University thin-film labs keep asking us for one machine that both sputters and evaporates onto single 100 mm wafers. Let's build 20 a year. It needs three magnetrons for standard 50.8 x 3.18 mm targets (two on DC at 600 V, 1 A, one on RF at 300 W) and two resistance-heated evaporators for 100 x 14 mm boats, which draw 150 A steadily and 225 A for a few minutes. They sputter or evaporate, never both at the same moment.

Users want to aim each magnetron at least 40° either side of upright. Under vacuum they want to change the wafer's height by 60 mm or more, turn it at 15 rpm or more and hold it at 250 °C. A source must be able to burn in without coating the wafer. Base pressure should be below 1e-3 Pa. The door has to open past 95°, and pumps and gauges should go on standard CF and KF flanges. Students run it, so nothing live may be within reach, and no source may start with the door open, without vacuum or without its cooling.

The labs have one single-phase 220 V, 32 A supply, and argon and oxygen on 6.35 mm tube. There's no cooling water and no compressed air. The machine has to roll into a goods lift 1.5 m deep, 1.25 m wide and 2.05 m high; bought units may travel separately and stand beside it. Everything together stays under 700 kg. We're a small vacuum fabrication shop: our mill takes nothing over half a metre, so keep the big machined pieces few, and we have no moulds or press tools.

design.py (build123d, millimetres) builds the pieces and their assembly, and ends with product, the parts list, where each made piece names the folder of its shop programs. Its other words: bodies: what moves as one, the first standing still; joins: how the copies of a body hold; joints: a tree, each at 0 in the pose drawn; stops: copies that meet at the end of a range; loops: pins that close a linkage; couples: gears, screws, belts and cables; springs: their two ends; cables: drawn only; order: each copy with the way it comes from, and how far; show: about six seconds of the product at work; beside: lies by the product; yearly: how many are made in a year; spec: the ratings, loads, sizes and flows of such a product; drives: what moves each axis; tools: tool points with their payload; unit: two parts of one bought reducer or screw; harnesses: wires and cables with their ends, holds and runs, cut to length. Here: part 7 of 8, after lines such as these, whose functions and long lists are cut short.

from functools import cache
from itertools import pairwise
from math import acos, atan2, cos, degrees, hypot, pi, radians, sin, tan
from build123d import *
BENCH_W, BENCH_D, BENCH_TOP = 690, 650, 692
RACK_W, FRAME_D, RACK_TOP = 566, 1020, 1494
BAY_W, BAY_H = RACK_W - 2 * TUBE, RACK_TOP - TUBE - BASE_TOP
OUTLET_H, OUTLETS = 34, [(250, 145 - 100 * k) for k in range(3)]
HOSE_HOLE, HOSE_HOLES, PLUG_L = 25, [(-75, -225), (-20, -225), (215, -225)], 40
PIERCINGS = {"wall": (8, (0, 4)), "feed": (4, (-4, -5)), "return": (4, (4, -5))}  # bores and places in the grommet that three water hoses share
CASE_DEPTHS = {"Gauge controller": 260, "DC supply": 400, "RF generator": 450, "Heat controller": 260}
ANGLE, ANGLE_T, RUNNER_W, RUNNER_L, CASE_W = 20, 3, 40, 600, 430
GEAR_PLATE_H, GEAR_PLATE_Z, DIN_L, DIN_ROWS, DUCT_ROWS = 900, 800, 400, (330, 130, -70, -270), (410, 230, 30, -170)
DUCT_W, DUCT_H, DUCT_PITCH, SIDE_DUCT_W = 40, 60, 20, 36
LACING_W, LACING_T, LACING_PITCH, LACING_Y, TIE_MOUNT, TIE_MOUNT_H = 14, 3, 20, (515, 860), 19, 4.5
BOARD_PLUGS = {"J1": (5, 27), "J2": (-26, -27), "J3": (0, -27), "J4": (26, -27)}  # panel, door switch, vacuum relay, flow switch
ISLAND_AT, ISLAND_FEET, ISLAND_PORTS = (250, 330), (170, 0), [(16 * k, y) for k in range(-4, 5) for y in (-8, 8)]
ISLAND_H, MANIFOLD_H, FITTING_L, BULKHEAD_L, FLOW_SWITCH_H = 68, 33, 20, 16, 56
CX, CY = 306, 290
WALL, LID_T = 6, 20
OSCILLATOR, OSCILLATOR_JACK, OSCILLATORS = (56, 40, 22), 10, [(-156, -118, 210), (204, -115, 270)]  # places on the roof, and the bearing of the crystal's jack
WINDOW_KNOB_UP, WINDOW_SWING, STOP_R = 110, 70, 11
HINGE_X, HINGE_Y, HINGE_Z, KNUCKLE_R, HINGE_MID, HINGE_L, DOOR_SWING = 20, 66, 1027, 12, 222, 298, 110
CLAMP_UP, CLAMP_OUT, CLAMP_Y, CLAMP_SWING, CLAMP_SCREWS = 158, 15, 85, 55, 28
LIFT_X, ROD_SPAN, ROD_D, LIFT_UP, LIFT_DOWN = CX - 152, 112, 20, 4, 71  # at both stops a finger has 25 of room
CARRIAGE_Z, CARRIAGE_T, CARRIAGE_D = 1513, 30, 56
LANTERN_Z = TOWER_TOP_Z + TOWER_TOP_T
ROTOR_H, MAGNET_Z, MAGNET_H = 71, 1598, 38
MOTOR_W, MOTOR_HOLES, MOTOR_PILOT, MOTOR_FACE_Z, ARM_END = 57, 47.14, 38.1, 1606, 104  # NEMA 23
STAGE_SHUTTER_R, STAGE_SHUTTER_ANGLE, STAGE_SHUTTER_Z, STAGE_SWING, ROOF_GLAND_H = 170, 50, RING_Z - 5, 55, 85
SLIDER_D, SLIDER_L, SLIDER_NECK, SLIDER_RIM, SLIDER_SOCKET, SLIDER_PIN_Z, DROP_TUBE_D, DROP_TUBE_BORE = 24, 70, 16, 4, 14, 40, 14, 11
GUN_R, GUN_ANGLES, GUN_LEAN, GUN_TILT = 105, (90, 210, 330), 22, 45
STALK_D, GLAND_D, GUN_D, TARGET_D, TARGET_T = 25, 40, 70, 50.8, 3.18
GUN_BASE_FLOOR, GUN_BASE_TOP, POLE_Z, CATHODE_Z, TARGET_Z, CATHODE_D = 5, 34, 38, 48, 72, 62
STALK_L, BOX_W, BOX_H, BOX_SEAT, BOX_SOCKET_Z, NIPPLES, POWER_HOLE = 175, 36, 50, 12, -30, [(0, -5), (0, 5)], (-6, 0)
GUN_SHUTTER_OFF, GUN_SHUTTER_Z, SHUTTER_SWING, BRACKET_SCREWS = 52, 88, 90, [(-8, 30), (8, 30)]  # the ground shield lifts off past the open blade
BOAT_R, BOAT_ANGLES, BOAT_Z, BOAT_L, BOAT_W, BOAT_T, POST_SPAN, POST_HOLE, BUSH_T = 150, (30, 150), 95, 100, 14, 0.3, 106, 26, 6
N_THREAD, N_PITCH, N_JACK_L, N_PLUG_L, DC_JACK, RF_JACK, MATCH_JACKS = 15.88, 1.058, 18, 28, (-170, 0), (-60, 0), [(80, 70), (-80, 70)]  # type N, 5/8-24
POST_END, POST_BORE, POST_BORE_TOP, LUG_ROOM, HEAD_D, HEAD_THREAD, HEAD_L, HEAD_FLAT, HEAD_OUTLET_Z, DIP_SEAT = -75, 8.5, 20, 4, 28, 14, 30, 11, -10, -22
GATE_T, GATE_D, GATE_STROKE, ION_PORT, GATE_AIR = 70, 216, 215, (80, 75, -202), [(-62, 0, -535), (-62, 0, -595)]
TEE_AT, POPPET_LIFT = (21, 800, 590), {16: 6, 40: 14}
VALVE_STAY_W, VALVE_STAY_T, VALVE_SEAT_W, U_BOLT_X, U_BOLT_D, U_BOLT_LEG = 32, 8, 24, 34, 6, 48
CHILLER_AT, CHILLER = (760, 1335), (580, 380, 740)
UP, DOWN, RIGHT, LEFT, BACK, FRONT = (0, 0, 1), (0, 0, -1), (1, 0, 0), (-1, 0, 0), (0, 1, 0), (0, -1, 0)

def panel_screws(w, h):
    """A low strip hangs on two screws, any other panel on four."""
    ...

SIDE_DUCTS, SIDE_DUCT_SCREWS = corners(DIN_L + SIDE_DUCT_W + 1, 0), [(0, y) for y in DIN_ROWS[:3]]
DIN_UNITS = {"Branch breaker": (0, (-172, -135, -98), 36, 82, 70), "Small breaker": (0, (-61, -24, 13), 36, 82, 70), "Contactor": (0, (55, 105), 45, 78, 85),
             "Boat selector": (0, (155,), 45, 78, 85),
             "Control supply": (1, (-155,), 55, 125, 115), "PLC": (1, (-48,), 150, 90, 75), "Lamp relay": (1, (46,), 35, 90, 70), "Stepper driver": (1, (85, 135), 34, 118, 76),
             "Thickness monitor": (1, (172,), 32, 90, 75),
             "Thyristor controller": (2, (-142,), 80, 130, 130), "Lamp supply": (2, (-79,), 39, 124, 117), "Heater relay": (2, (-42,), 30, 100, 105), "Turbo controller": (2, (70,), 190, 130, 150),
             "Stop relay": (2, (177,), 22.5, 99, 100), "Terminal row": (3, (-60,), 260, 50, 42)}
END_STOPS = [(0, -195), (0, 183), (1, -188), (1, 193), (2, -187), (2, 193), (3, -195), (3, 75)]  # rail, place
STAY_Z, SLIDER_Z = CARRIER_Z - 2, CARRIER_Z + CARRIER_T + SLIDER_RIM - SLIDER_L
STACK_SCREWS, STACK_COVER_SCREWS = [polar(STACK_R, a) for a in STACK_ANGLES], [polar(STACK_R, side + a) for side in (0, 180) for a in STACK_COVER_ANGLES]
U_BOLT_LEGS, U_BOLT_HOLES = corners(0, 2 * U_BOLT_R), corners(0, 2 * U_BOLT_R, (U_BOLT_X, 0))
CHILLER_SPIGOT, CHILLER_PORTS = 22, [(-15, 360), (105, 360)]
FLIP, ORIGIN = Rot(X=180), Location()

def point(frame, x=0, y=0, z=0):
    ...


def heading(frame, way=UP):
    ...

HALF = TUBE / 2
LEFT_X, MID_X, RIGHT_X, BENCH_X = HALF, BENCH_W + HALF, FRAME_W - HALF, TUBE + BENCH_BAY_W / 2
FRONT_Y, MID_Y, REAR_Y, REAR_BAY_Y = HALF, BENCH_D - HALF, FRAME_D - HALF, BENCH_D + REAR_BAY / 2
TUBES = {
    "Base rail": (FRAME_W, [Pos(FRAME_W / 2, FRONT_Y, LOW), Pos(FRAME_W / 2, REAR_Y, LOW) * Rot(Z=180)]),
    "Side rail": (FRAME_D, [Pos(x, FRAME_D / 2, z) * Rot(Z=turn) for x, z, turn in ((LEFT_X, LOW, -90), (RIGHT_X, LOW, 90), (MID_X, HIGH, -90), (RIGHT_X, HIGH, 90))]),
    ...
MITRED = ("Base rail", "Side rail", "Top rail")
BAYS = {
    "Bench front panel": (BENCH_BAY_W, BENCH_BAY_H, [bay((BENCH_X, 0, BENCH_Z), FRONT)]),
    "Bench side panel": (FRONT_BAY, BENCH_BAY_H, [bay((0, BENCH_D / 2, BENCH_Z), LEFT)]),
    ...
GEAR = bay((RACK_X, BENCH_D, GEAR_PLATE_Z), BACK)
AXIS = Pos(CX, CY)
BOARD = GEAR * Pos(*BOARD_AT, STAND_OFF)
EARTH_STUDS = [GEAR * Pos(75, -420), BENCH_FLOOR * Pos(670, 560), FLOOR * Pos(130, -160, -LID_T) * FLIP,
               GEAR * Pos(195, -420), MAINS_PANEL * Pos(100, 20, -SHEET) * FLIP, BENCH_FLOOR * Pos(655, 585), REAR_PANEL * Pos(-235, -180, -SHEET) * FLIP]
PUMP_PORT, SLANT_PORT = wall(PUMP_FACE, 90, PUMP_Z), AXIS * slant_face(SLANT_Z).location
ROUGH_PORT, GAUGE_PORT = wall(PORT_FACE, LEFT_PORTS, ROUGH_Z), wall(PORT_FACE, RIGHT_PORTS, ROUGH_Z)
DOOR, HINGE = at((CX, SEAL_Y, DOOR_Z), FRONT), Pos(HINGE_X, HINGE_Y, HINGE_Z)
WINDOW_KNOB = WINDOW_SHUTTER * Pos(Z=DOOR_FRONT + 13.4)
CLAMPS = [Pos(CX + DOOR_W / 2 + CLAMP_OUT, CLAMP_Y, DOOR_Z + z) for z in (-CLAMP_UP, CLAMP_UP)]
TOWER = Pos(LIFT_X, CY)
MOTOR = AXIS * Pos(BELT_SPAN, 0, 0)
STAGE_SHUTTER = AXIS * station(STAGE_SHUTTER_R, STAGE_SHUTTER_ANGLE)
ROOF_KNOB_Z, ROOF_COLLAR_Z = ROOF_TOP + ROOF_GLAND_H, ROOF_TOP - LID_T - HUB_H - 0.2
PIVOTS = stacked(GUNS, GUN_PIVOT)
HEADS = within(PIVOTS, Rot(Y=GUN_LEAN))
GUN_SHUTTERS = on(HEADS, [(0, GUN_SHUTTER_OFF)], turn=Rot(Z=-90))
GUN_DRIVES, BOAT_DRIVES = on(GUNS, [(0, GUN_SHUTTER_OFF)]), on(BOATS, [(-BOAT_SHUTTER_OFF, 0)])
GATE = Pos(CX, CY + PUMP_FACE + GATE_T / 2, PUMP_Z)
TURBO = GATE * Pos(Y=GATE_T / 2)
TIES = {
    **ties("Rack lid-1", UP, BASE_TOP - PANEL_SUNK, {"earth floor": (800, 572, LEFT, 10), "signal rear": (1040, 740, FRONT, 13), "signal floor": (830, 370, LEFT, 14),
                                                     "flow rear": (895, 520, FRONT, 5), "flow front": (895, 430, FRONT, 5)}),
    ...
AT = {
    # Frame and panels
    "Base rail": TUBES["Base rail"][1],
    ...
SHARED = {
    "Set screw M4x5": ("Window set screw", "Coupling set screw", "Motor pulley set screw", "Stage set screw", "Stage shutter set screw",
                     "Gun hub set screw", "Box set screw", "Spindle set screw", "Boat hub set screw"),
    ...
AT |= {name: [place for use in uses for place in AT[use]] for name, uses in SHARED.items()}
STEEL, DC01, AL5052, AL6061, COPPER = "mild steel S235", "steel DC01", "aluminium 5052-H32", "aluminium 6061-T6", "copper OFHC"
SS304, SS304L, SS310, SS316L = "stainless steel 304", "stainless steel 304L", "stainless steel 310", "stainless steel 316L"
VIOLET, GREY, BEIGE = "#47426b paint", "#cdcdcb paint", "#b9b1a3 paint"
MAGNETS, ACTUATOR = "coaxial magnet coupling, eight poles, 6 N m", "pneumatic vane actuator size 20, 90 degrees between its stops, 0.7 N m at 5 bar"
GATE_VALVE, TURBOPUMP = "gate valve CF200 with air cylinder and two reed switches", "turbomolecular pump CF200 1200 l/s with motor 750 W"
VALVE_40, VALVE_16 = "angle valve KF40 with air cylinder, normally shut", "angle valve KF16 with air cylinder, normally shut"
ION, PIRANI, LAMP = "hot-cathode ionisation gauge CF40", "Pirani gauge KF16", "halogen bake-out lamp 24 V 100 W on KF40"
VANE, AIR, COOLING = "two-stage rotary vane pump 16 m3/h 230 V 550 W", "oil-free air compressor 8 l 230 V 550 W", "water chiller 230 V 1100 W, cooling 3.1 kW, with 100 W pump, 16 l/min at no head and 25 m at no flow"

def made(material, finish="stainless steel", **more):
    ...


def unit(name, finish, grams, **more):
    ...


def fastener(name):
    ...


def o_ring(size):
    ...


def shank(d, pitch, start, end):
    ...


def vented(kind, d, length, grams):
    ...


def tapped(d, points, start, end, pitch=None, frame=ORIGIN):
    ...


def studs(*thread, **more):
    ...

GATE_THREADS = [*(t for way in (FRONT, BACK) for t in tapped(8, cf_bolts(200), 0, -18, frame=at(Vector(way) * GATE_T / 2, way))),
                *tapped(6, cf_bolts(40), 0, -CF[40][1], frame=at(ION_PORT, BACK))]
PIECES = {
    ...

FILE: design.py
    "Gland nut": made("brass C360", "nickel", threads=tapped(GLAND_D, [(0, 0)], 3, 14, 1.5)),
    "Gun box": made(AL6061, "aluminium"),
    "Box bung": unit("two-hole grommet 19 for 6 mm hoses", "black rubber", 3, material="rubber"),
    "Gun socket": unit("N bulkhead jack M16x1, 1000 V", "nickel", 28, threads=shank(16, 1, 0, -6) + shank(N_THREAD, N_PITCH, 6, N_JACK_L)),
    "N plug": unit("N cable plug, 1000 V", "nickel", 32, threads=tapped(N_THREAD, [(0, 0)], -8, 0, N_PITCH)),
    "Gun spindle": made(SS304),
    "Rope set screw": fastener("ISO4026 M3x3"),
    # Evaporators and shutter drives
    "Actuator": unit(ACTUATOR, "aluminium", 110),
    "Actuator shaft": unit(ACTUATOR, "steel", 10),
    "Actuator screw": fastener("ISO4762 M3x40"),
    "Spindle seal": unit("O-ring 7x2, Kalrez FFKM, rated 325 C", "black rubber", 0.2, material="rubber FFKM"),  # uncooled, beside the boats and the plasma
    "Spindle bush": unit("PEEK plain bearing bush 10 x 12 x 6", "black plastic", 0.3, material="PEEK"),
    "Boat spindle": made(SS304),
    "Boat shutter hub": made(SS304, folder="shutter_hub"),
    "Boat blade": made(SS304),
    "Boat post": made(COPPER, "copper", threads=tapped(5, [(0, 0)], BOAT_Z, BOAT_Z - 11) + shank(16, 2, -LID_T - BUSH_T, POST_END)),
    "Upper post bush": made("PEEK", "#b8a888 plastic"),
    "Lower post bush": made("PEEK", "#b8a888 plastic"),
    "Bush seal": o_ring("29x2.5"),
    "Post seal": o_ring("19x2.5"),
    "Post washer": fastener("ISO7089 M16"),
    "Post nut": {"bought": "ISO4035 M16", "finish": "brass", "material": "brass C360"},  # they carry the boat's current from the lug into the post
    "Post lug": unit("angled cable lug 120-16", "tin", 75, material="copper"),
    "Transformer lug": unit("cable lug 120-10", "tin", 75, material="copper"),
    "Terminal nut": fastener("ISO4032 M10"),
    "Water head": made("brass C360", "brass", threads=tapped(16, [(0, 0)], 3.5, HEAD_THREAD, 2)),
    "Dip tube": made("copper", "copper"),
    "Head seal": o_ring("9x2"),
    "Head fitting": unit("push-in fitting M10x1 for 8 mm hose", "nickel", 14, threads=shank(10, 1, 0, -4)),
    "Jaw stud": vented("stud", 5, 25, 3),
    "Boat": unit("molybdenum evaporation boat 100 x 14 x 0.3", "steel", 5),
    "Boat jaw": made(COPPER, "copper"),
    "Wing nut": fastener("DIN315 M5"),
    "Boat shield": made(SS304),
    "Boat shield screw": vented("button head screw", 4, 8, 1.1),
    # Pumping line
    "Pump gasket": unit("CF200 copper gasket", "copper", 110),
    "Gate valve": unit(GATE_VALVE, "stainless steel", 24000, threads=GATE_THREADS),
    "Gate": unit(GATE_VALVE, "stainless steel", 3000),
    "Gate switch": unit(GATE_VALVE, "black plastic", 5),
    "Gate bolt": fastener("ISO4017 M8x40"),
    "Turbopump": unit(TURBOPUMP, "stainless steel", 26000),
    "Turbo rotor": unit(TURBOPUMP, "aluminium", 4000),
    "Ion gauge": unit(ION, "stainless steel", 400),
    "Ion gauge cap": unit(ION, "black plastic", 40),
    "KF40 ring": unit("KF40 centring ring with FKM O-ring", "stainless steel", 16),
    "KF40 clamp": unit("KF40 hinged clamp", "aluminium", 55),
    "KF40 jaw": unit("KF40 hinged clamp", "aluminium", 40),
    "KF16 ring": unit("KF16 centring ring with FKM O-ring", "stainless steel", 6),
    "KF16 clamp": unit("KF16 hinged clamp", "aluminium", 33),
    "KF16 jaw": unit("KF16 hinged clamp", "aluminium", 22),
    "Lamp holder": unit(LAMP, "stainless steel", 150),
    "Lamp bulb": unit(LAMP, "clear", 8),
    "Port blank": unit("KF40 blank flange", "stainless steel", 70),
    "Pirani gauge": unit(PIRANI, "stainless steel", 100),
    "Pirani cap": unit(PIRANI, "black plastic", 25),
    "Line valve": unit(VALVE_40, "stainless steel", 800),
    "Line valve cylinder": unit(VALVE_40, "aluminium", 450),
    "Line poppet": unit(VALVE_40, "stainless steel", 90),
    "Vent valve": unit(VALVE_16, "stainless steel", 230),
    "Vent valve cylinder": unit(VALVE_16, "aluminium", 130),
    "Vent poppet": unit(VALVE_16, "stainless steel", 30),
    "Vent filter": unit("sintered steel vent filter KF16", "stainless steel", 90),
    "Foreline tee": unit("KF40 tee", "stainless steel", 420),
    "Valve stay": made(STEEL, VIOLET),
    "U-bolt": unit("U-bolt M6 for a 58 pipe", "stainless steel", 44, material=SS304, threads=studs(U_BOLT_D, U_BOLT_LEGS, 20 - U_BOLT_LEG, -U_BOLT_LEG)),
    "Stay nut": fastener("ISO4032 M6"),
    "Roughing hose": unit("corrugated steel hose KF40 x 900", "stainless steel", 620),
    "Foreline hose": unit("corrugated steel hose KF40 x 550", "stainless steel", 420),
    "Pump hose": unit("corrugated steel hose DN25 x 800 with KF40 ends", "stainless steel", 400),
    # Units on the floor
    "Vane pump": unit(VANE, "#dcdcdc paint", 27500),
    "Pump cowl": unit(VANE, "#b4b4b4 paint", 400),
    "Air tank": unit(AIR, "#e6e2a8 paint", 5500),
    "Compressor foot": unit(AIR, "black plastic", 25),
    "Compressor mount": unit(AIR, "black plastic", 35),
    "Compressor": unit(AIR, "aluminium", 9000),
    "Compressor fan": unit(AIR, "black plastic", 50),
    "Compressor grille": unit(AIR, "aluminium", 60),
    "Pressure switch": unit(AIR, "black plastic", 600),
    "Delivery pipe": unit(AIR, "black plastic", 80),
    "Air regulator": unit(AIR, "grey paint", 250),
    "Chiller": unit(COOLING, "white paint", 43000),
    "Chiller handle": unit(COOLING, "black plastic", 90),
    "Chiller readout": unit(COOLING, "black plastic", 20),
    "Chiller switch": unit(COOLING, "black plastic", 8),
    # Screws that serve in several places
    "Set screw M4x5": fastener("ISO4026 M4x5"),
    "Button screw M4x8": fastener("ISO7380 M4x8"),
    "Button screw M4x10": fastener("ISO7380 M4x10"),
    "Button screw M6x10": fastener("ISO7380 M6x10"),
    "Cap screw M3x16": fastener("ISO4762 M3x16"),
    "Cap screw M4x16": fastener("ISO4762 M4x16"),
    "Cap screw M5x16": fastener("ISO4762 M5x16"),
    "Cap screw M8x30": fastener("ISO4762 M8x30"),
    "Vented screw M3x6": vented("button head screw", 3, 6, 0.5),
}
for piece_name, piece in PIECES.items():
    if "bought" not in piece:
        piece.setdefault("folder", piece_name.lower().replace(" ", "_"))


COPIES = {name: [f"{name}-{k + 1}" for k in range(len(AT[name]))] for name in PIECES}
for screw_name, uses in SHARED.items():
    unused = iter(COPIES[screw_name])
    COPIES |= {use: [next(unused) for _ in AT[use]] for use in uses}


def every(*names):
    return [copy for name in names for copy in COPIES[name]]


def one(copy):
    name, _, number = copy.rpartition("-")
    return COPIES[name][int(number) - 1]


def share(k, of, *names):
    """The copies that belong to the k-th of several like modules."""
    return [copy for name in names for copy in every(name)[(k - 1) * len(AT[name]) // of:k * len(AT[name]) // of]]


def place_of(copy):
    name, _, number = copy.rpartition("-")
    return AT[name][int(number) - 1]


def named(*names):
    """Copies, from names of copies or of whole pieces."""
    return [copy for name in names for copy in (every(name) if name in AT else [one(name)])]


GUN_NUMBERS, PAIR = (1, 2, 3), (1, 2)
GLAND_BUSHES, WINDOW_BUSHES = every("Spindle bush")[:-2], every("Spindle bush")[-2:]
HEAD_PIECES = ("Head cuff", "Gun base", "Gun cheek", "Insulator seal", "Gun insulator", "Pole plate", "Water nipple", "Hose sleeve", "Ring magnet", "Centre magnet", "Flow guide", "Cathode seal", "Cathode",
               "Stack bush", "Stack screw", "Stack cover", "Stack cover screw", "Target", "Target ring", "Ground shield", "Shield screw", "Shutter bracket", "Shutter bracket screw", "Shutter sleeve")
# The drum and the rotor are coupled by their magnets alone, through the can's wall, and the belt runs round its pulleys; each goes with one body here
BODIES = {
    "frame": ["Base rail-1"],
    "door": every("Door", "Door seal", "Door skin", "Skin screw", "Door liner", "Liner screw", "Door handle", "Handle bar", "Handle screw", "Window seal", "Window", "Window cushion", "Window ring",
                  "Window screw", "Hinge leaf", "Hinge leaf screw", "Hinge pin", "Hinge nut", "Hinge washer", "Clamp fork", "Fork screw") + ["Knob stop pin-1", *WINDOW_BUSHES],
    "window shutter": every("Window spindle", "Window spindle seal", "Window hub", "Window blade", "Window knob", "Ball plunger", "Knob cap", "Window set screw"),
    **{f"swing bolt {k}": [f"Swing bolt-{k}"] for k in PAIR},
    **{f"clamp knob {k}": [f"Clamp knob-{k}"] for k in PAIR},
    "carriage": every("Carriage", "Short bush", "Long bush", "Rod wiper", "Lift stop pin", "Lead nut", "Lead nut screw", "Bellows head", "Motor arm", "Motor bracket", "Motor bracket screw",
                      "Stage motor", "Stage motor screw", "Belt", "Drive can", "Can screw", "Drum bearing inner", "Lock ring", "Shaft bearing outer", "Neck gasket", "Neck", "Neck screw",
                      "Heater feedthrough", "Terminal cover", "Cover screw", "Cover gland", "Heater stem", "Stem guide ring", "Heater can", "Heater plate", "Heating element", "Thermocouple",
                      "Heater lid", "Heater spacer", "Heat shield", "Heater screw", "Stem nut", "Shutter stay", "Shutter carrier", "Carrier screw") + ["Stage gasket-2"],
    "lead screw": every("Lead screw", "Screw bearing inner", "Screw lock nut", "Lift coupling", "Coupling set screw", "Lift motor shaft"),
    "stage": every("Stage shaft", "Shaft bearing inner", "Shaft nut", "Magnet rotor", "Rotor magnet", "Drum magnet", "Magnet drum", "Drum bearing outer", "Drum pulley", "Stage set screw",
                   "Stage hub", "Hanger", "Hanger screw", "Stage ring", "Wafer holder", "Wafer"),
    "stage motor": every("Stage motor shaft", "Motor pulley", "Motor pulley set screw", "Pulley flange", "Pulley flange screw"),
    "stage shutter": named("Stage spindle", "Stage spindle seal", "Stage shutter hub", "Roof knob", "Stage shutter set screw-1", "Stage shutter set screw-2"),
    "shutter slider": named("Shutter slider", "Slider pin", "Drop tube", "Stage blade", "Stage shutter set screw-3"),
    **{f"gun {k}": share(k, 3, *HEAD_PIECES) for k in GUN_NUMBERS},
    **{f"gun shutter {k}": share(k, 3, "Shutter rod", "Gun shutter hub", "Gun blade", "Gun hub set screw") + [f"Rope set screw-{k + 3}"] for k in GUN_NUMBERS},
    **{f"shutter drive {k}": [f"Gun spindle-{k}", f"Rope set screw-{k}", *share(k, 5, "Actuator shaft", "Spindle set screw", "Spindle seal")] for k in GUN_NUMBERS},
    **{f"boat shutter {k}": share(k, 2, "Boat spindle", "Boat shutter hub", "Boat blade", "Boat hub set screw") + share(k + 3, 5, "Actuator shaft", "Spindle set screw", "Spindle seal") for k in PAIR},
    "gate": ["Gate-1"], "turbo rotor": ["Turbo rotor-1"], "roughing valve": ["Line poppet-1"], "backing valve": ["Line poppet-2"], "vent valve": ["Vent poppet-1"],
}


def frame_welds(name, *probes):
    """Welds from each copy to the tubes that lie at the given points of its own frame."""
    tubes = [(copy, length, place.inverse()) for tube, (length, places) in TUBES.items() for copy, place in zip(every(tube), places)]
    return [[copy, tube, "weld"] for copy in every(name) for tube, length, back in tubes if tube != copy and
            any(all(abs(v) < half for v, half in zip(point(back * place_of(copy), *probe), (length / 2, HALF, HALF))) for probe in probes)]


def joined(how, host, *names):
    return [[copy, host, how] for copy in named(*names)]


def paired(how, name, host):
    """Each copy to the host of its own module."""
    return [[copy, f"{host}-{k * len(AT[host]) // len(AT[name]) + 1}", how] for k, copy in enumerate(every(name))]


KF40_JOINTS = [("Side port-2", "Lamp holder-1"), ("Side port-3", "Lamp holder-2"), ("Service port-1", "Port blank-1"), ("Spare port-1", "Port blank-2"),
               ("Side port-1", "Line valve-1"), ("Line valve-1", "Roughing hose-1"), ("Foreline tee-1", "Roughing hose-1"), ("Foreline tee-1", "Line valve-2"),
               ("Line valve-2", "Foreline hose-1"), ("Turbopump-1", "Foreline hose-1"), ("Foreline tee-1", "Pump hose-1"), ("Vane pump-1", "Pump hose-1")]
KF16_JOINTS = [("Gauge port-1", "Pirani gauge-1"), ("Turbopump-1", "Pirani gauge-2"), ("Vent pipe-1", "Vent valve-1"), ("Vent valve-1", "Vent filter-1")]
WATER_PATH = ["Front riser-1", "Right link-1", "Water downcomer-1", "Low link-1", "Water riser-1", "Rear link-1", "Water downcomer-2", "Low link-2", "Water riser-2", "Left link-1", "Front downcomer-1"]
JOINS = [
    # Frame: MAG
    *(j for name, (length, _) in TUBES.items() for j in frame_welds(name, *([(length / 2 - 10, HALF + 5, 0)] if name in MITRED else [(length / 2 + 5, 0, 0), (-length / 2 - 5, 0, 0)]))),
    *frame_welds("Panel tab", (10, -5, -2), (-5, 10, -2)), *frame_welds("Deck lug", (10, -5, -4), (-5, 10, -4)),
    *frame_welds("Castor pad", (30, 0, 10), (-30, 0, 10), (0, 30, 10), (0, -30, 10)),
    *frame_welds("Bench floor", (BENCH_X, FRONT_Y, -10), (BENCH_X, MID_Y, -10), (LEFT_X, CY, -10), (MID_X, CY, -10)),
    *frame_welds("Rack rail", (-5, 0, 10)), *frame_welds("Runner", (-5, 5 - RUNNER_L / 2, 10), (-5, RUNNER_L / 2 - 5, 10)),
    *frame_welds("Lacing bar", (BAY_W / 2 + 5, 0, 0), (-BAY_W / 2 - 5, 0, 0)), ["Valve stay-1", "Bench post-2", "weld"],
    # Chamber: TIG from inside
    *joined("weld", "Chamber wall-1", "Chamber floor", "Chamber roof", "Door flange", "Hinge pad", "Pump tube", "Slant tube", "Side port", "Gauge port", "Service port",
            *WATER_PATH),
    *([a, b, "weld"] for a, b in zip(WATER_PATH, WATER_PATH[1:])),
    *joined("weld", "Chamber floor-1", "Door flange", "Gas inlet", "Gun gland", "Shutter gland"),
    *joined("weld", "Chamber roof-1", "Door flange", "Stage port", "Sensor port", "Spare port", "Roof gland"),
    *joined("weld", "Pump tube-1", "Pump flange", "Pump screen"), *paired("weld", "Slant flange", "Slant tube"), *paired("weld", "Vent pipe", "Service port"),
    *([bush, host, "press"] for bush, host in zip(every("Spindle bush"), every("Shutter gland", "Shutter gland", "Roof gland", "Roof gland", "Door", "Door"))),
    # Gas tubes: an orbital weld on the inlet; the other ends are gripped by ferrules under nuts, and can be undone
    *paired("crimp", "Gas line", "Gas bulkhead"), *paired("crimp", "Gas line", "Flow controller"), ["Argon riser-1", "Flow controller-1", "crimp"], ["Oxygen riser-1", "Flow controller-2", "crimp"],
    *joined("crimp", "Gas tee-1", "Argon riser", "Oxygen riser", "Gas feed"), *paired("weld", "Gas feed", "Gas inlet"),
    # Door
    *paired("press", "Hinge bush", "Hinge block"), *paired("snap", "Door seal", "Door"), ["Knob stop pin-1", "Door-1", "press"], *paired("weld", "Window blade", "Window hub"), *paired("glue", "Knob cap", "Window knob"),
    *paired("press", "Clamp pivot", "Clamp clevis"), *paired("press", "Clamp stop pin", "Clamp clevis"),
    # Stage
    *joined("weld", "Bellows head-1", "Carriage", "Motor arm", "Shutter stay"), *paired("weld", "Stage bellows", "Bellows foot"),  # its other end is welded to the head likewise
    *joined("press", "Carriage-1", "Short bush", "Long bush", "Lift stop pin"), ["Screw bearing outer-1", "Lift base-1", "press"], ["Screw bearing inner-1", "Lead screw-1", "press"],
    ["Screw lock nut-1", "Lead screw-1", "glue"], *paired("glue", "Coupling set screw", "Lift coupling"), *paired("glue", "Motor pulley set screw", "Motor pulley"),  # thread locker
    [one("Stage set screw-2"), "Drum pulley-1", "glue"], ["Lock ring-1", "Drive can-1", "glue"], ["Screw bearing outer-2", "Lift top-1", "press"],
    *paired("press", "Drum bearing outer", "Magnet drum"),
    *paired("glue", "Drum magnet", "Magnet drum"), *paired("glue", "Rotor magnet", "Magnet rotor"),
    *paired("rests", "Wafer holder", "Stage ring"), *paired("rests", "Wafer", "Wafer holder"), *paired("snap", "Stem guide ring", "Heater stem"), *paired("braze", "Heating element", "Heater plate"),
    *paired("clamp", "Shutter carrier", "Shutter stay"), *paired("press", "Slider pin", "Shutter slider"), *paired("weld", "Stage blade", "Drop tube"), ["Knob stop pin-2", "Roof gland-1", "press"],
    # Sources
    *paired("clamp", "Gun gland", "Gun stalk"), *paired("weld", "Gun yoke", "Gun stalk"), *paired("weld", "Bellows cuff", "Gun bellows"), *paired("weld", "Head cuff", "Gun bellows"),
    *paired("weld", "Bellows cuff", "Gun yoke"), *paired("weld", "Head cuff", "Gun base"), *paired("press", "Yoke bush", "Bellows cuff"), *paired("crimp", "Hose sleeve", "Water nipple"),
    *paired("weld", "Gun cheek", "Gun base"), *paired("magnet", "Ring magnet", "Pole plate"), *paired("magnet", "Centre magnet", "Pole plate"),
    *paired("press", "Flow guide", "Centre magnet"), *paired("weld", "Shutter sleeve", "Shutter bracket"), *paired("weld", "Gun blade", "Gun shutter hub"), *paired("weld", "Boat blade", "Boat shutter hub"),
    *paired("solder", "Dip tube", "Water head"), *paired("glue", "Touch screen", "Touch computer"), *paired("glue", "Crystal oscillator", "Chamber roof"),
    # Flange clamps, rail clips, grommets
    *([f"KF{size} clamp-{k + 1}", copy, "clamp"] for size, joints in ((40, KF40_JOINTS), (16, KF16_JOINTS)) for k, pair in enumerate(joints) for copy in pair),
    *(j for name, (rail, *_) in DIN_UNITS.items() for j in joined("snap", f"DIN rail-{rail + 1}", name)),
    *([f"End stop-{k + 1}", f"DIN rail-{rail + 1}", "snap"] for k, (rail, _) in enumerate(END_STOPS)),
    *([stud, host, "weld"] for stud, host in zip(every("Earth stud"), every("Gear plate", "Bench floor", "Chamber floor", "Gear plate", "Mains panel", "Bench floor", "Bench rear panel"))),
    *([mount, host, "glue"] for mount, (host, *_) in zip(every("Tie mount"), TIES.values())),
    *joined("snap", "Bench rear panel-1", "Hose grommet", "Pierced grommet"), *paired("snap", "Cable grommet", "Mains panel"), *paired("snap", "Box bung", "Gun box"),
]

def joint(name, kind, frame, travel=None, way=UP, parent="frame", moves=None, **more):
    return {"name": name, "type": kind, "on": parent, "moves": moves or name, "at": point(frame), "axis": heading(frame, way), **({"range": travel} if travel else {}), **more}


SLACK = {f"clamp knob {k}": 1440 for k in PAIR}
ASIDE = {f"swing bolt {k}": CLAMP_SWING for k in PAIR}
TILT = [-GUN_TILT - GUN_LEAN, GUN_TILT - GUN_LEAN]
POPPETS = [("roughing valve", "Line", 1, 40), ("backing valve", "Line", 2, 40), ("vent valve", "Vent", 1, 16)]
JOINTS = [
    joint("door", "hinge", HINGE, [0, DOOR_SWING], DOWN, after={**SLACK, **ASIDE}, holds_by="hand"),
    joint("window shutter", "hinge", WINDOW_KNOB, [0, WINDOW_SWING], parent="door", holds_by=["Window spindle seal-1", "Door-1"]),  # and, when open, by the ball plunger
    *(joint(f"swing bolt {k}", "hinge", CLAMPS[k - 1], [0, CLAMP_SWING], after={f"clamp knob {k}": 1440}, holds_by="hand") for k in PAIR),
    *(joint(f"clamp knob {k}", "screw", AT["Clamp knob"][k - 1], [0, 7380], parent=f"swing bolt {k}", pitch=1.5, comes_out=True) for k in PAIR),
    joint("lift", "slide", TOWER * Pos(Z=CARRIAGE_Z), [-LIFT_DOWN, LIFT_UP], moves="carriage"),
    joint("lead screw", "hinge", TOWER * Pos(Z=LANTERN_Z)),
    joint("stage", "hinge", AXIS * Pos(Z=MAGNET_Z), parent="carriage"),
    joint("stage motor", "hinge", MOTOR * Pos(Z=MOTOR_FACE_Z), parent="carriage"),
    joint("stage shutter", "hinge", STAGE_SHUTTER * Pos(Z=ROOF_KNOB_Z), [0, STAGE_SWING], DOWN, holds_by=["Stage spindle seal-1", "Roof gland-1"]),
    joint("shutter slider", "slide", STAGE_SHUTTER * Pos(Z=SLIDER_Z + SLIDER_PIN_Z), [-LIFT_DOWN, LIFT_UP], parent="stage shutter"),
    *(joint(f"gun {k}", "hinge", PIVOTS[k - 1], TILT, BACK, flexes=f"Gun bellows-{k}", holds_by=[f"Gun cheek-{2 * k}", f"Gun yoke-{k}"]) for k in GUN_NUMBERS),
    *(joint(f"gun shutter {k}", "hinge", GUN_SHUTTERS[k - 1] * Pos(Z=CATHODE_Z), [0, SHUTTER_SWING], DOWN, parent=f"gun {k}") for k in GUN_NUMBERS),
    *(joint(f"shutter drive {k}", "hinge", GUN_DRIVES[k - 1], [0, SHUTTER_SWING], DOWN) for k in GUN_NUMBERS),
    *(joint(f"boat shutter {k}", "hinge", BOAT_DRIVES[k - 1], [0, SHUTTER_SWING], way) for k, way in zip(PAIR, (DOWN, UP))),
    joint("gate", "slide", GATE, [0, GATE_STROKE], DOWN),
    joint("turbo rotor", "hinge", TURBO * Pos(Y=226), way=BACK),
    *(joint(name, "slide", place_of(f"{kind} poppet-{k}"), [0, POPPET_LIFT[size]]) for name, kind, k, size in POPPETS),
]


def stop(name, value, *between):
    return {"joint": name, "at": value, "between": between}


STOPS = [
    stop("door", 0, "Door-1", "Door flange-1"), stop("door", DOOR_SWING, "Door-1", "Hinge block-1"),
    *(stop("window shutter", end, "Window knob-1", "Knob stop pin-1") for end in (0, WINDOW_SWING)),
    *(stop("stage shutter", end, "Roof knob-1", "Knob stop pin-2") for end in (0, STAGE_SWING)),
    *(stop(f"swing bolt {k}", CLAMP_SWING, f"Swing bolt-{k}", f"Clamp stop pin-{k}") for k in PAIR),
    stop("lift", -LIFT_DOWN, "Long bush-1", "Stop sleeve-1"), stop("lift", LIFT_UP, "Lift stop pin-1", "Lift top-1"),
    *(stop(f"gun {k}", end, f"Gun cheek-{2 * k}", f"Tilt screw-{2 * k}") for k in GUN_NUMBERS for end in TILT),
    *(stop("gate", end, "Gate-1", "Gate valve-1") for end in (0, GATE_STROKE)),
    *(s for name, kind, k, size in POPPETS for s in (stop(name, 0, f"{kind} poppet-{k}", f"{kind} valve-{k}"), stop(name, POPPET_LIFT[size], f"{kind} poppet-{k}", f"{kind} valve cylinder-{k}"))),
]


def drive(name, by, rated, peak, speed, brake=False):
    return {"joint": name, "by": by, "rated": rated, "peak": peak, "speed": speed, "brake": brake}


MOTORS = [
    drive("lift", ["Lift gearbox-1", "Lift motor shaft-1"], 1500, 2500, 2),
    drive("stage", ["Stage motor-1", "Stage motor shaft-1"], 2, 2.8, 120),
    *(drive(name, [f"Actuator-{k + 1}", f"Actuator shaft-{k + 1}"], 0.6, 0.7, 180)
      for k, name in enumerate([f"shutter drive {n}" for n in GUN_NUMBERS] + [f"boat shutter {n}" for n in PAIR])),
    drive("gate", ["Gate valve-1", "Gate-1"], 1200, 1400, 70),
    drive("turbo rotor", ["Turbopump-1", "Turbo rotor-1"], 0.2, 0.3, 144000),
    *(drive(name, [f"{kind} valve cylinder-{k}", f"{kind} poppet-{k}"], *{16: (150, 250), 40: (300, 400)}[size], 40) for name, kind, k, size in POPPETS),
]


# Order of assembly; a way is given in the axes of the (first) piece
def put(*names, way=UP, far=60):
    """Loose copies, one step for each piece and direction."""
    steps = {}
    for copy in named(*names):
        steps.setdefault((copy.rpartition("-")[0], *heading(place_of(copy), way)), []).append(copy)
    return [{"put": copies, "from": key[1:], "travel": far} for key, copies in steps.items()]


def threaded(*names, way=UP, far, then=None, off=None):
    """One by one where room is short: out along its own axis, then by the given moves, or 80 away from the axis of the frame `off`."""
    steps = []
    for copy in named(*names):
        place = place_of(copy)
        aside = then or [out(off, 80, Vector(*point(off.inverse() * place)[:2]).normalized())]
        steps.append({"put": [copy], "path": [out(place, far, way), *aside]})
    return steps


def clamped(size, *numbers, then=None):
    halves = [(f"KF{size} {name}-{k}", way) for k in numbers for name, way in (("jaw", BACK), ("clamp", FRONT))]
    return [s for copy, way in halves for s in (threaded(copy, way=way, far=45, then=[then[copy]]) if copy in (then or ()) else put(copy, way=way, far=45))]


def screws_of(panel):
    hosts = [copy for name, (w, h, _) in BAYS.items() for copy in every(name) for _ in panel_screws(w, h)]
    return [screw for screw, host in zip(every("Panel screw"), hosts) if host == panel]


def panel_screwed(*panels):
    return [s for panel in named(*panels) for s in put(*screws_of(panel), far=20)]


def together(*names, way=UP, far=60):
    """The parts of one bought unit."""
    copies = named(*names)
    return [{"put": copies, "from": heading(place_of(copies[0]), way), "travel": far}]


def stuck_on(*hosts, far=10):
    return [s for mount, (host, *_) in zip(every("Tie mount"), TIES.values()) if host in named(*hosts) for s in put(mount, far=far)]


def wrapped(*names):
    return [{"put": [copy], "in_place": "opened"} for copy in named(*names)]


def group(name, steps, *path):
    """Built aside, then brought in along moves that are given from its place outward."""
    return [{"group": name, "steps": steps}, {"put": [f"@{name}"], "path": path}]


def out(frame, far, way=UP):
    return [v * far for v in heading(frame, way)]


def gun_steps(k):
    def mine(*names, **how):
        return put(*share(k, 3, *names), **how)

    head = HEADS[k - 1]
    bearing = group(f"shutter bearing {k}", mine("Shutter bracket", "Shutter sleeve"), out(head, 60, BACK))
    blade = group(f"gun blade {k}", mine("Gun shutter hub", "Gun blade"), out(head, 30))
    stack = [s for name, way, far in (("Stack bush", DOWN, 16.5), ("Stack screw", UP, 35.2)) for copy, (x, _) in zip(share(k, 3, name), STACK_SCREWS)
             for s in threaded(copy, way=way, far=far, then=[out(head, 3 * x, RIGHT)])]
    covers = [s for name, way, far in (("Stack cover", DOWN, 2), ("Stack cover screw", UP, 7)) for half, side in enumerate((RIGHT, LEFT))
              for s in threaded(*share(2 * k - 1 + half, 6, name), way=way, far=far, then=[out(head, 70, side)])]
    # Each hose is crimped on its nipple before that is screwed in, and is drawn down the stalk as the pole plate goes on
    tails = [s for n in (2 * k - 1, 2 * k) for s in group(f"hose tail {n}", put(f"Water nipple-{n}", f"Hose sleeve-{n}", far=15), out(head, 30, DOWN))]
    steps = [*mine("Gun yoke"), *together(*share(k, 3, "Gun bellows", "Bellows cuff", "Head cuff")), *mine("Gun base", "Gun stalk", "Gun cheek", "Pivot screw", "Tilt screw"),
             *mine("Yoke bush", way=DOWN, far=STALK_L + 20),
             *put(f"Insulator seal-{2 * k - 1}"), *mine("Gun insulator"), *put(f"Insulator seal-{2 * k}"),
             *group(f"pole plate {k}", mine("Pole plate") + tails, out(head, 60)), *mine("Ring magnet", "Centre magnet", "Flow guide", "Cathode seal", "Cathode"), *stack, *covers,
             *mine("Target", "Target ring", "Ground shield", "Shield screw", far=70), *bearing, *threaded(*share(k, 3, "Shutter bracket screw"), far=11, then=[out(head, 60, BACK)]),
             *mine("Shutter rod", way=DOWN, far=90), *blade, *mine("Gun hub set screw"), *put(f"Rope set screw-{k + 3}", far=15)]
    return [*group(f"gun {k}", steps, (0, 0, 170), (0, -450, 0)), *mine("Stalk seal", "Thrust ring", "Gland nut", "Gun box", way=DOWN, far=100), *mine("Box set screw", "Gun socket", far=30),
            *mine("Box bung", way=DOWN, far=20)]


def drive_steps(k, spindle):
    steps = [*together(f"Actuator-{k}", f"Actuator shaft-{k}"), *put(spindle, f"Spindle set screw-{k}"), *wrapped(*share(k, 5, "Spindle seal"))]
    return group(f"shutter drive {k}", steps, (0, 0, -280))


FRAME_STEPS = [
    *put("Base rail", "Side rail-1", "Side rail-2", "Base tie", "Bench rail-1", "Bench floor", "Earth stud-2", "Earth stud-6", "Earth nut-2", "Earth nut-6"), *put("Castor pad", way=DOWN), *put("Rack post", "Bench post", way=LEFT),
    *put("Bench rail-2", "Bench rail-3", "Front tie", "Rear tie", "Back rail", way=BACK), *put("Top rail", "Side rail-3", "Side rail-4", "Rack rail", "Deck lug", "Panel tab"),
    *put("Lacing bar", way=FRONT, far=800), *put("Runner", way=RIGHT), *put("Valve stay", way=BACK), *stuck_on("Bench floor", "Bench post", "Rack post", "Front tie", "Bench rail", far=60),
    *(s for k in range(1, 5) for s in together(f"Castor fork-{k}", f"Castor wheel-{k}", way=DOWN)), *put("Castor screw", far=15),
    *put("Boat transformer", "Matching box", "Valve island", far=200),
    *group("manifold", put("Water manifold", "Gallery plug", "Main fitting", "Small fitting", "Flow switch", "Manifold fitting", "Gun fitting"), (0, 0, 200)),
    *group("gas train", [*put("Gas tee", "Gas feed"), *put("Oxygen riser", way=DOWN), *put("Argon riser", way=BACK), *put("Flow controller", "Gas line", way=LEFT)], (0, 0, 100), (40, 0, 0), (0, 0, 600)),
    *put("Unit screw", "Flow controller screw", far=15),
    *put("Deck", "Deck screw", "Platform"), {"put": ["Rack lid-1"], "path": [(0, 0, 70), (0, FRAME_D, 0)]},
    *threaded(*screws_of("Rack lid-1"), far=80, then=[(RACK_W, 0, 0)]), *stuck_on("Deck", "Rack lid", far=150),
    *put("Strip panel", "Rack side panel-1", "Vent panel-1"), *panel_screwed("Platform", "Strip panel", "Rack side panel-1", "Vent panel-1"),
    *group("rear panel", put("Bench rear panel", "Earth stud-7", "Earth nut-7", "Outlet", "Outlet screw", "Hose grommet", "Pierced grommet"), (0, 40, 0), (0, 0, 900)), *panel_screwed("Bench rear panel"),
]
CHAMBER_STEPS = [
    *group("chamber", [
        *put("Chamber floor", "Gun gland", "Earth stud-3", "Earth nut-3"), *put("Shutter gland", "Gas inlet", way=DOWN), *put("Chamber wall", "Pump tube", "Slant tube", far=150),
        *put("Pump screen", way=DOWN), *put("Pump flange", "Slant flange", "Side port", "Gauge port", "Service port", "Vent pipe", "Chamber roof", "Stage port", "Sensor port", "Spare port", "Roof gland", "Door flange", "Hinge pad"),
        *put("Low link", "Rear link", "Right link", way=RIGHT), *put("Left link", way=LEFT), *put("Water riser", "Water downcomer", "Front riser", "Front downcomer", way=RIGHT, far=30)], (0, 0, 900)),
    *put("Chamber screw", "Wall fitting", "Slant gasket"), *put("Slant blank", way=DOWN), *put("Slant screw", far=40), *stuck_on("Chamber roof"),
    *threaded(*GLAND_BUSHES, far=80, then=[(0, -BENCH_D, 0)]),
]
SOURCE_STEPS = [
    *put("Bush seal", "Upper post bush", "Post seal", "Boat post", far=140), *threaded("Pinch screw", far=30, then=[(0, 0, 140)]),
    *put("Lower post bush", "Post washer", *share(1, 2, "Post nut"), "Post lug", far=80), *put(*share(2, 2, "Post nut"), far=80),
    *put("Transformer lug", "Terminal nut", far=30),
    *(s for k in range(1, 5) for s in group(f"water head {k}", put(*share(k, 4, "Water head", "Dip tube", "Head seal", "Head fitting"), far=120), (0, 0, -120))),
    *put("Jaw stud", "Boat shield", "Boat shield screw", "Boat", "Boat jaw", "Wing nut", far=150),
    *(s for k in GUN_NUMBERS for s in gun_steps(k)),
    *(s for k, spindle in enumerate(every("Gun spindle", "Boat spindle")) for s in drive_steps(k + 1, spindle)), *put("Actuator screw", far=160),
    *threaded(*share(1, 2, "Rope set screw"), far=20, then=[(0, 0, 230), (0, -500, 0)]),
    *(s for k in PAIR for s in group(f"boat blade {k}", put(f"Boat shutter hub-{k}", f"Boat blade-{k}"), (0, 0, 150), (0, -450, 0))), *put("Boat hub set screw", far=15),
]
STAGE_STEPS = [
    *put("Lift base", "Lift base screw", "Guide rod"), *put("Stop sleeve", far=250), *together("Screw bearing outer-1", "Screw bearing inner-1"), *together("Lead screw", "Lead nut"), *put("Stage gasket-1"),
    *group("carriage", [*put("Bellows head"), *put("Carriage", way=LEFT), *put("Motor arm", way=RIGHT), *put("Shutter stay", "Stage bellows", way=DOWN, far=300),
                        *put("Bellows foot", "Short bush", "Long bush", "Lift stop pin", far=150), *wrapped("Rod wiper")], (0, 0, 320)),
    *threaded("Foot screw", far=120, off=AXIS), *put("Lead nut screw", far=40), *put("Lift top", "Rod screw"), *together("Screw bearing outer-2", "Screw bearing inner-2"), *put("Screw lock nut", "Lantern"), *threaded("Lantern screw", far=20, off=TOWER),
    *put("Lift coupling", far=70), *together("Lift gearbox", "Lift motor", "Lift motor shaft"), *threaded("Gearbox screw", far=22, off=TOWER), *put("Coupling set screw", "Switch strip", "Strip screw", "Limit switch", "Limit switch screw", "Stage gasket-2"),
    *stuck_on("Lift base", "Lift top", "Switch strip"),
    *group("stage shaft", [
        *put("Stage shaft"), *together("Shaft bearing outer-1", "Shaft bearing inner-1", far=130), *put("Magnet rotor", "Stage set screw-1", "Rotor magnet", far=110),
        *together("Shaft bearing outer-2", "Shaft bearing inner-2"), *put("Shaft nut")], (0, 0, 520)),
    *group("drive can", [*put("Heater stem"), *put("Stem guide ring", way=DOWN, far=110), *put("Drive can", far=150), *put("Stem nut-1")], (0, 0, 620)),
    *put("Can screw", far=130),
    *group("drum", [*put("Magnet drum", "Drum magnet", far=100), *together("Drum bearing outer-1", "Drum bearing inner-1", way=DOWN), *together("Drum bearing outer-2", "Drum bearing inner-2"),
                    *put("Drum pulley", "Stage set screw-2", far=80)], (0, 0, 120)),
    *put("Lock ring", "Neck gasket-1", "Neck"), *threaded(*share(1, 2, "Neck screw"), far=21, off=AXIS),
    *put("Motor bracket", way=RIGHT), *put("Motor bracket screw"), *together("Stage motor", "Stage motor shaft", way=DOWN, far=26), *put("Stage motor screw", "Motor pulley"), *put("Motor pulley set screw", far=20),
    *wrapped("Belt"), *put("Pulley flange", "Pulley flange screw", "Knob stop pin-2"),
    *group("stage spindle", [*put("Stage spindle"), *wrapped("Stage spindle seal"), *put("Roof knob", "Stage shutter set screw-1")], (0, 0, 400)),
    *put("Stage shutter hub", way=DOWN, far=170), *threaded("Stage shutter set screw-2", far=15, then=[(0, 0, -100)]),
    *group("shutter carrier", [*put("Shutter slider", "Slider pin"), *put("Shutter carrier", way=LEFT)], (0, 0, -190), (0, -450, 0)), *threaded("Carrier screw", far=18, then=[(0, 0, -40), (0, -450, 0)]),
    *put("Stage hub", way=DOWN, far=110), *put("Stage set screw-3"), *put("Stem nut-2", "Heater can", way=DOWN),
    # The leads are welded to the element on the bench and drawn up the stem as the plate goes into its can; the feedthrough takes their other ends last
    *group("heater", [*group("heater plate", put("Heater plate", "Heating element"), (0, 0, 60)), *put("Thermocouple", "Heater lid", *share(1, 2, "Heater spacer"), "Heat shield"),
                      *put(*share(2, 2, "Heater spacer"))], (0, 0, -50), (0, -350, 0)),
    *(s for screw, side in zip(every("Heater screw"), (1, -1, 1)) for s in threaded(screw, far=45, then=[(side * 20, 0, 0), (0, -450, 0)])),
    *put("Neck gasket-2", "Heater feedthrough", *share(2, 2, "Neck screw"), far=100),
    *threaded("Hanger", way=DOWN, far=5, off=AXIS), *put("Hanger screw", far=30), *put("Stage ring", way=DOWN, far=20),
    *group("holder", put("Wafer holder", "Wafer"), (0, 0, 4), (0, -350, 0)),
    *group("stage blade", put("Stage blade", "Drop tube"), (0, 0, -84), (0, -420, 0)), *put("Stage shutter set screw-3", far=15),
    *put(*every("Sensor gasket")[:2], "Thickness sensor", far=360), *put(*every("Sensor screw")[:12], "Crystal oscillator"),
]
PORT_STEPS = [
    *put("KF40 ring-1", "KF40 ring-2", "KF40 ring-3", "KF16 ring-1", "KF16 ring-3", far=20), *threaded("KF40 ring-4", far=60, then=[(0, -300, 0)]),
    *(s for k in PAIR for s in together(f"Lamp holder-{k}", f"Lamp bulb-{k}", way=DOWN, far=105)), *put("Port blank-1", way=DOWN), *threaded("Port blank-2", way=DOWN, far=60, then=[(0, -300, 0)]),
    *together("Pirani gauge-1", "Pirani cap-1", way=DOWN, far=20), *together("Vent valve", "Vent valve cylinder", "Vent poppet"), *clamped(40, 1, 2, 3, 4, then={"KF40 clamp-4": (200, 0, 0)}), *clamped(16, 1, 3),
    *put("KF16 ring-4", far=20), *threaded("Vent filter", way=DOWN, far=10, then=[(0, 0, -150), (-BENCH_W, 0, 0)]), *clamped(16, 4),
]
PUMP_STEPS = [
    *put("Pump gasket-1"), *together("Gate valve", "Gate", "Gate switch", way=BACK, far=400), *threaded(*share(1, 2, "Gate bolt"), far=45, off=PUMP_PORT),
    *put("Pump gasket-2"), *together("Turbopump", "Turbo rotor", way=BACK, far=300),
    *(s for bolt in share(2, 2, "Gate bolt") for s in threaded(bolt, far=42, off=PUMP_PORT, then=[(0, 0, -35), (200, 0, 0)] if bolt == "Gate bolt-41" else None)),
    *put("Sensor gasket-3"), *together("Ion gauge", "Ion gauge cap"), *put(*share(3, 3, "Sensor screw"), "KF16 ring-2", far=40), *together("Pirani gauge-2", "Pirani cap-2", way=DOWN), *clamped(16, 2),
    *put("KF40 ring-5"), *together("Line valve-1", "Line valve cylinder-1", "Line poppet-1"), *clamped(40, 5, then={"KF40 jaw-5": out(ROUGH_PORT, 150, RIGHT)}),
    *put("KF40 ring-10"), *put("Foreline hose", way=DOWN), *clamped(40, 10),
    *put("KF40 ring-9", way=DOWN), *together("Line valve-2", "Line valve cylinder-2", "Line poppet-2"), *clamped(40, 9), *put("U-bolt", far=90), *put("Stay nut", far=20),
    *put("KF40 ring-8", way=DOWN), *put("Foreline tee"), *clamped(40, 8), *put("KF40 ring-6", "KF40 ring-7", "Roughing hose", far=20), *clamped(40, 6, 7, then={"KF40 clamp-6": out(ROUGH_PORT, 150, RIGHT)}),
    *put("KF40 ring-11"), *put("Pump hose", way=LEFT), *clamped(40, 11), *put("KF40 ring-12", way=DOWN), *together("Vane pump", "Pump cowl", way=DOWN), *clamped(40, 12),
]
DOOR_STEPS = [
    *group("hinge block", put("Hinge block", "Hinge bush"), (-60, 0, 0)), *put("Hinge block screw", "Switch spacer", "Door switch", "Door switch screw", far=30),
    *group("door", [
        *put("Door", "Knob stop pin-1", *WINDOW_BUSHES), *group("door skin", [*put("Door skin", "Door handle"), *put("Handle bar", way=DOWN), *put("Handle screw")], (0, -40, 0)),
        *put("Skin screw", "Window seal", "Window", "Window cushion", "Window ring", "Window screw"), *put("Door seal", "Door liner", way=DOWN), *put("Liner screw"),
        *group("window spindle", [*put("Window spindle"), *wrapped("Window spindle seal"), *put("Window knob", "Ball plunger", "Knob cap", "Window set screw-2")], (0, -70, 0)),
        *group("window blade", put("Window blade", "Window hub"), (0, 30, 0)), *put("Window set screw-1", "Clamp fork", "Fork screw"), *put("Hinge leaf", way=FRONT), *put("Hinge leaf screw")], (0, -200, 0)),
    *put("Hinge washer", way=LEFT), *put("Hinge pin", far=440), *put("Hinge nut", far=20),
    *(s for k in PAIR for s in group(f"door clamp {k}", [*put(f"Clamp clevis-{k}"), *put(f"Swing bolt-{k}", way=FRONT), *put(f"Clamp pivot-{k}", f"Clamp stop pin-{k}", f"Clamp knob-{k}")], (40, 0, 0), (0, -200, 0))),
    *put("Clevis screw", far=40),
]
RACK_STEPS = [
    *group("gear plate", put("Gear plate", "DIN rail", "Wire duct", "Side duct", "Rail screw", *DIN_UNITS, "End stop", "Earth stud-1", "Earth stud-4", "Earth nut-1", "Earth nut-4", "Stand-off", "Interlock board", "Board screw", far=80)
           + stuck_on("Gear plate"), (0, 40, 0), (0, 0, 1200)), *put("Gear plate screw"),
    *group("screen", [*put("Screen plate"), *together("Touch computer", "Touch screen"), *put("Screen screw", "Power button", "Button nut")], (0, -100, 0)),
    *together("Gauge controller", "Gauge readout", "Gauge switch", far=300), *(s for k in PAIR for s in together(f"DC supply-{k}", f"DC readout-{k}", far=450)),
    *together("RF generator", "RF readout", "RF switch", "RF key", "RF handle", far=500), *together("Heat controller", "Heat readout", "Heat switch", far=300),
    *put("Top strip", "Blank 1U", "Blank 2U", "Blank 5U", "Rack screw"),
    *(s for k, side in zip(GUN_NUMBERS, (LEFT, FRONT, FRONT)) for s in threaded(f"N plug-{k}", far=15, then=[(0, 0, -130), out(ORIGIN, BENCH_D, side)])),
    *threaded(*every("N plug")[3:6], far=20, then=[(RACK_W, 0, 0)]), *put(*every("N plug")[6:], far=20),
    *group("side panel", put("Bench side panel", "Bulkhead union", "Air bulkhead", "Gas bulkhead", "Bulkhead nut", "Ferrule nut"), (-60, 0, 0), (0, -700, 0)),
    *group("mains panel", [*put("Mains panel", "Earth stud-5", "Earth nut-5", "Cable grommet", "Mains gland", "Mains gland nut"), *put("Main breaker", way=DOWN), *put("Breaker screw")], (-90, 0, 0), (0, 450, 0)),
    *panel_screwed("Bench side panel", "Mains panel"),
]
COVER_STEPS = [
    *put("Terminal cover", "Cover screw", "Cover gland", far=100),
    *group("fan panel", [*put("Fan panel"), *put("Rack fan", way=DOWN), *put("Fan screw")], (0, 80, 0)),
    *put("Bench front panel", "Rack lid-2", "Rack side panel-2", "Rack side panel-3", "Vent panel-2", "Vent panel-3", "Rack back panel"),
    *panel_screwed("Fan panel", "Bench front panel", "Rack lid-2", "Rack side panel-2", "Rack side panel-3", "Vent panel-2", "Vent panel-3", "Rack back panel"),
]
COMPRESSOR_SET, CHILLER_SET = (every(*(name for name, piece in PIECES.items() if piece.get("bought") == wanted)) for wanted in (AIR, COOLING))
FLOOR_STEPS = [*together(*COMPRESSOR_SET, way=LEFT, far=300), *together(*CHILLER_SET, way=BACK, far=300), *threaded("Mains plug", far=22, then=[(0, 0, -40), (-160, 0, 0)])]


# Cords, cables and hoses
BEFORE_COVERS, POWER_LEVEL, CONTROL_LEVEL = "KF40 clamp-12", 20, 46  # mains wires lie low in the ducts, 24 V wires above them
PLUG_LENGTHS = {"fitting": 0, "mould": 0, "lead": 0, "solder": 1, "weld": 1, "screw": 2, "ferrule": 5, "pluggable": 10, "ring": 11, "RJ45": 22, "BNC": 28, "D-sub": 34, "C13": 44}


def end(copy, by, origin=(0, 0, 0), way=UP, **more):
    """Where a line leaves a copy, in the axes of its piece."""
    return {"on": copy, "by": by, "at": point(place_of(copy), *origin), "out": heading(place_of(copy), way), **more}


def line(name, cable, first, last, length, *through, **more):
    return {"name": name, "ends": {"a": first, "b": last}, "runs": [["a", length, *map(list, through), "b"]], "cables": [{**cable, "from": "a", "to": "b"}], **more}


def plugged(k):
    return end(f"Outlet-{k}", "mould", (0, 0, OUTLET_H + PLUG_L), drawn=f"Mains plug-{k}")


def pushed_in(copy, length=FITTING_L):
    return end(copy, "fitting", (0, 0, length))


def behind(copy):
    return end(copy, "fitting", (0, 0, -BULKHEAD_L), DOWN)


def island_port(k):
    return end("Valve island-1", "fitting", (*ISLAND_PORTS[k], ISLAND_H))


def air_line(name, k, user, slack=25):
    """A hose that hangs free between the valve island and what it drives."""
    span = (Vector(*user["at"]) - Vector(*island_port(k)["at"])).length
    return line(name, HOSE_4, island_port(k), user, round(span + slack, -1), after=BEFORE_COVERS)


def chiller_port(k):
    return end("Chiller-1", "fitting", (-CHILLER[0] / 2 - CHILLER_SPIGOT, -CHILLER_PORTS[k][0], CHILLER_PORTS[k][1]), LEFT)


def oscillator_jack(k, way):
    return end(f"Crystal oscillator-{k}", "BNC", (way[0] * (OSCILLATOR[0] / 2 + OSCILLATOR_JACK), 0, OSCILLATOR[2] / 2), way, keyed=f"label {k} {'in' if way == RIGHT else 'out'}")


def on_gear(x, y, z):
    return point(GEAR, x, y, z)


def clamps(copy, x, side, height=POWER_LEVEL, pitch=6):
    """The screw clamps in the top (1) or bottom (-1) of a rail unit, in line with the ducts' slot at x."""
    name, _, number = copy.rpartition("-")
    _, along, _, h, _ = DIN_UNITS[name]
    return end(copy, "ferrule", (x - along[int(number) - 1], side * h / 2, height - 7.5), (0, side, 0), row=RIGHT, pitch=pitch)


def in_front(copy, by, x=0, y=0, **more):
    return end(copy, by, (x, y, DIN_UNITS[copy.rpartition("-")[0]][4]), row=RIGHT, **more)


def terminals(k, side):
    """The k-th group of three in the terminal row: live, neutral, earth."""
    x = DUCT_PITCH * (k - 9)
    return in_front("Terminal row-1", "ferrule", x - DIN_UNITS["Terminal row"][1][0], pitch=6) if side == "front" else clamps("Terminal row-1", x, side)


def earth_terminal(k):
    """The lower clamp of the k-th group's third terminal."""
    return clamps("Terminal row-1", DUCT_PITCH * (k - 9) + 6, -1)


def at_rear(copy, by, x, y=0, **more):
    return end(copy, by, (x, y, -CASE_DEPTHS[copy.rpartition("-")[0]]), DOWN, row=RIGHT, **more)


def on_board(ref):
    return {"board": "Interlock board-1", "ref": ref, "keyed": f"coding pin {ref}"}


def earthed(k, way):
    return end(f"Earth stud-{k}", "ring M6", (0, 0, 1), row=heading(EARTH_STUDS[k - 1])) | {"out": way}


def fork(place, along):
    return {"at": place, "along": along}


def tied(name, aside=0):
    _, mount, d = TIES[name]
    return {"tie": f"Tie mount-{list(TIES).index(name) + 1}", **fork(point(mount, 0, aside, TIE_MOUNT_H + d / 2 + 0.2), heading(mount, RIGHT))}


def pierced(name, along):
    return {"by": "Pierced grommet-1", **fork(point(place_of("Pierced grommet-1"), *PIERCINGS[name][1]), along)}


def laced(k, bridge, d):
    """A bundle that comes down in front of a lacing bar; the bridges count from the middle."""
    return {"tie": f"Lacing bar-{k}", **fork(point(place_of(f"Lacing bar-{k}"), bridge * LACING_PITCH, 0, -d / 2 - 0.2), DOWN)}


def harness(name, ends, holds, runs, cover=None, after=BEFORE_COVERS, **conductors):
    """Each stretch is cut to the length of its way, and to that a number in the run adds slack; `cover` lies on what runs from hold to hold."""
    def lead(node):
        spot = {**ends, **holds}[node]
        if "board" in spot:
            spot = {"by": "pluggable", "at": point(BOARD, *BOARD_PLUGS[spot["ref"]], 10), "out": heading(BOARD)}
        start = Vector(*spot["at"])
        return [start] if "along" in spot else [start + Vector(*spot["out"]).normalized() * (PLUG_LENGTHS[spot["by"].split()[0]] + more) for more in (0, 3)]

    def measured(run):
        via, way, slack = [run[0]], lead(run[0]), 0
        mark = 1
        for item in run[1:]:
            if isinstance(item, str):
                way += lead(item)[::-1]
                via.insert(mark, round(1.01 * sum((b - a).length for a, b in zip(way, way[1:])) + 2 + slack))
                via, way, slack, mark = via + [item], lead(item), 0, len(via) + 1
            elif isinstance(item, int):
                slack += item
            else:
                via, way = via + [list(item)], way + [Vector(*item)]
        return via

    runs = [run if isinstance(run, dict) else {"via": run, **({"cover": cover} if cover and {run[0], run[-1]} <= set(holds) else {})} for run in runs]
    return {"name": name, "after": after, "ends": ends, "holds": holds, "runs": [{**run, "via": measured(run["via"])} for run in runs], **conductors}


def lead_between(name, cable, first, last, *way, after=BEFORE_COVERS):
    """One cable or hose, along points and holds."""
    holds = {f"hold {k}": item for k, item in enumerate(way) if isinstance(item, dict)}
    return harness(name, {"a": first, "b": last}, holds, [["a", *(f"hold {k}" if isinstance(item, dict) else item for k, item in enumerate(way)), "b"]],
                   after=after, cables=[{**cable, "from": "a", "to": "b"}])


def in_ducts(name, side, height, ends, wires, stiff=()):
    """Each end goes through its slot into the nearest level duct; these meet in the side duct. The plate is wired before it goes into the rack."""
    holds, runs, rows, (edge, _) = {}, [], {}, SIDE_DUCTS[side]
    for key, spot in ends.items():
        x, y, _ = point(GEAR.inverse(), *spot.get("at", point(BOARD, *BOARD_PLUGS["J1"])))
        x, row = round(x), min(DUCT_ROWS, key=lambda r: abs(r - y))
        way = [on_gear(x, y + 4, height + 8), on_gear(x, y + 25, height + 8)] if "board" in spot else []
        if key in stiff:  # thick wires sweep into the duct a slot further on
            way, x = [on_gear(x, row - DUCT_W / 2, height), on_gear(x - 5, row - 6, height), -1], x - DUCT_PITCH
        holds[f"slot {x} {row}"] = fork(on_gear(x, row, height), RIGHT)
        rows.setdefault(row, set()).add(x)
        runs.append([key, *way, f"slot {x} {row}"])
    for row, places in rows.items():
        holds[f"corner {row}"] = fork(on_gear(edge, row, height), UP)
        runs += map(list, pairwise([f"corner {row}", *(f"slot {x} {row}" for x in sorted(places, reverse=edge > 0))]))
    runs += map(list, pairwise(f"corner {row}" for row in sorted(rows)))
    for node in list(holds):  # where nothing branches off, the wires only turn
        meeting = [run for run in runs if node in run]
        if len(meeting) == 2:
            first, second = (run if run[0] == node else run[::-1] for run in meeting)
            runs = [run for run in runs if node not in run] + [[*first[:0:-1], holds.pop(node)["at"], -3, *second[1:]]]
    trunks = {f"corner {row}": f"Wire duct-{k + 1}" for k, row in enumerate(DUCT_ROWS)}
    runs = [{"via": run, **({"in": f"Side duct-{side + 1}" if run[1] in trunks else trunks[run[0]]} if len(run) == 2 and run[0] in trunks else {"dressed": True})} for run in runs]
    return harness(name, ends, holds, runs, after="Board screw-4", wires=wires)
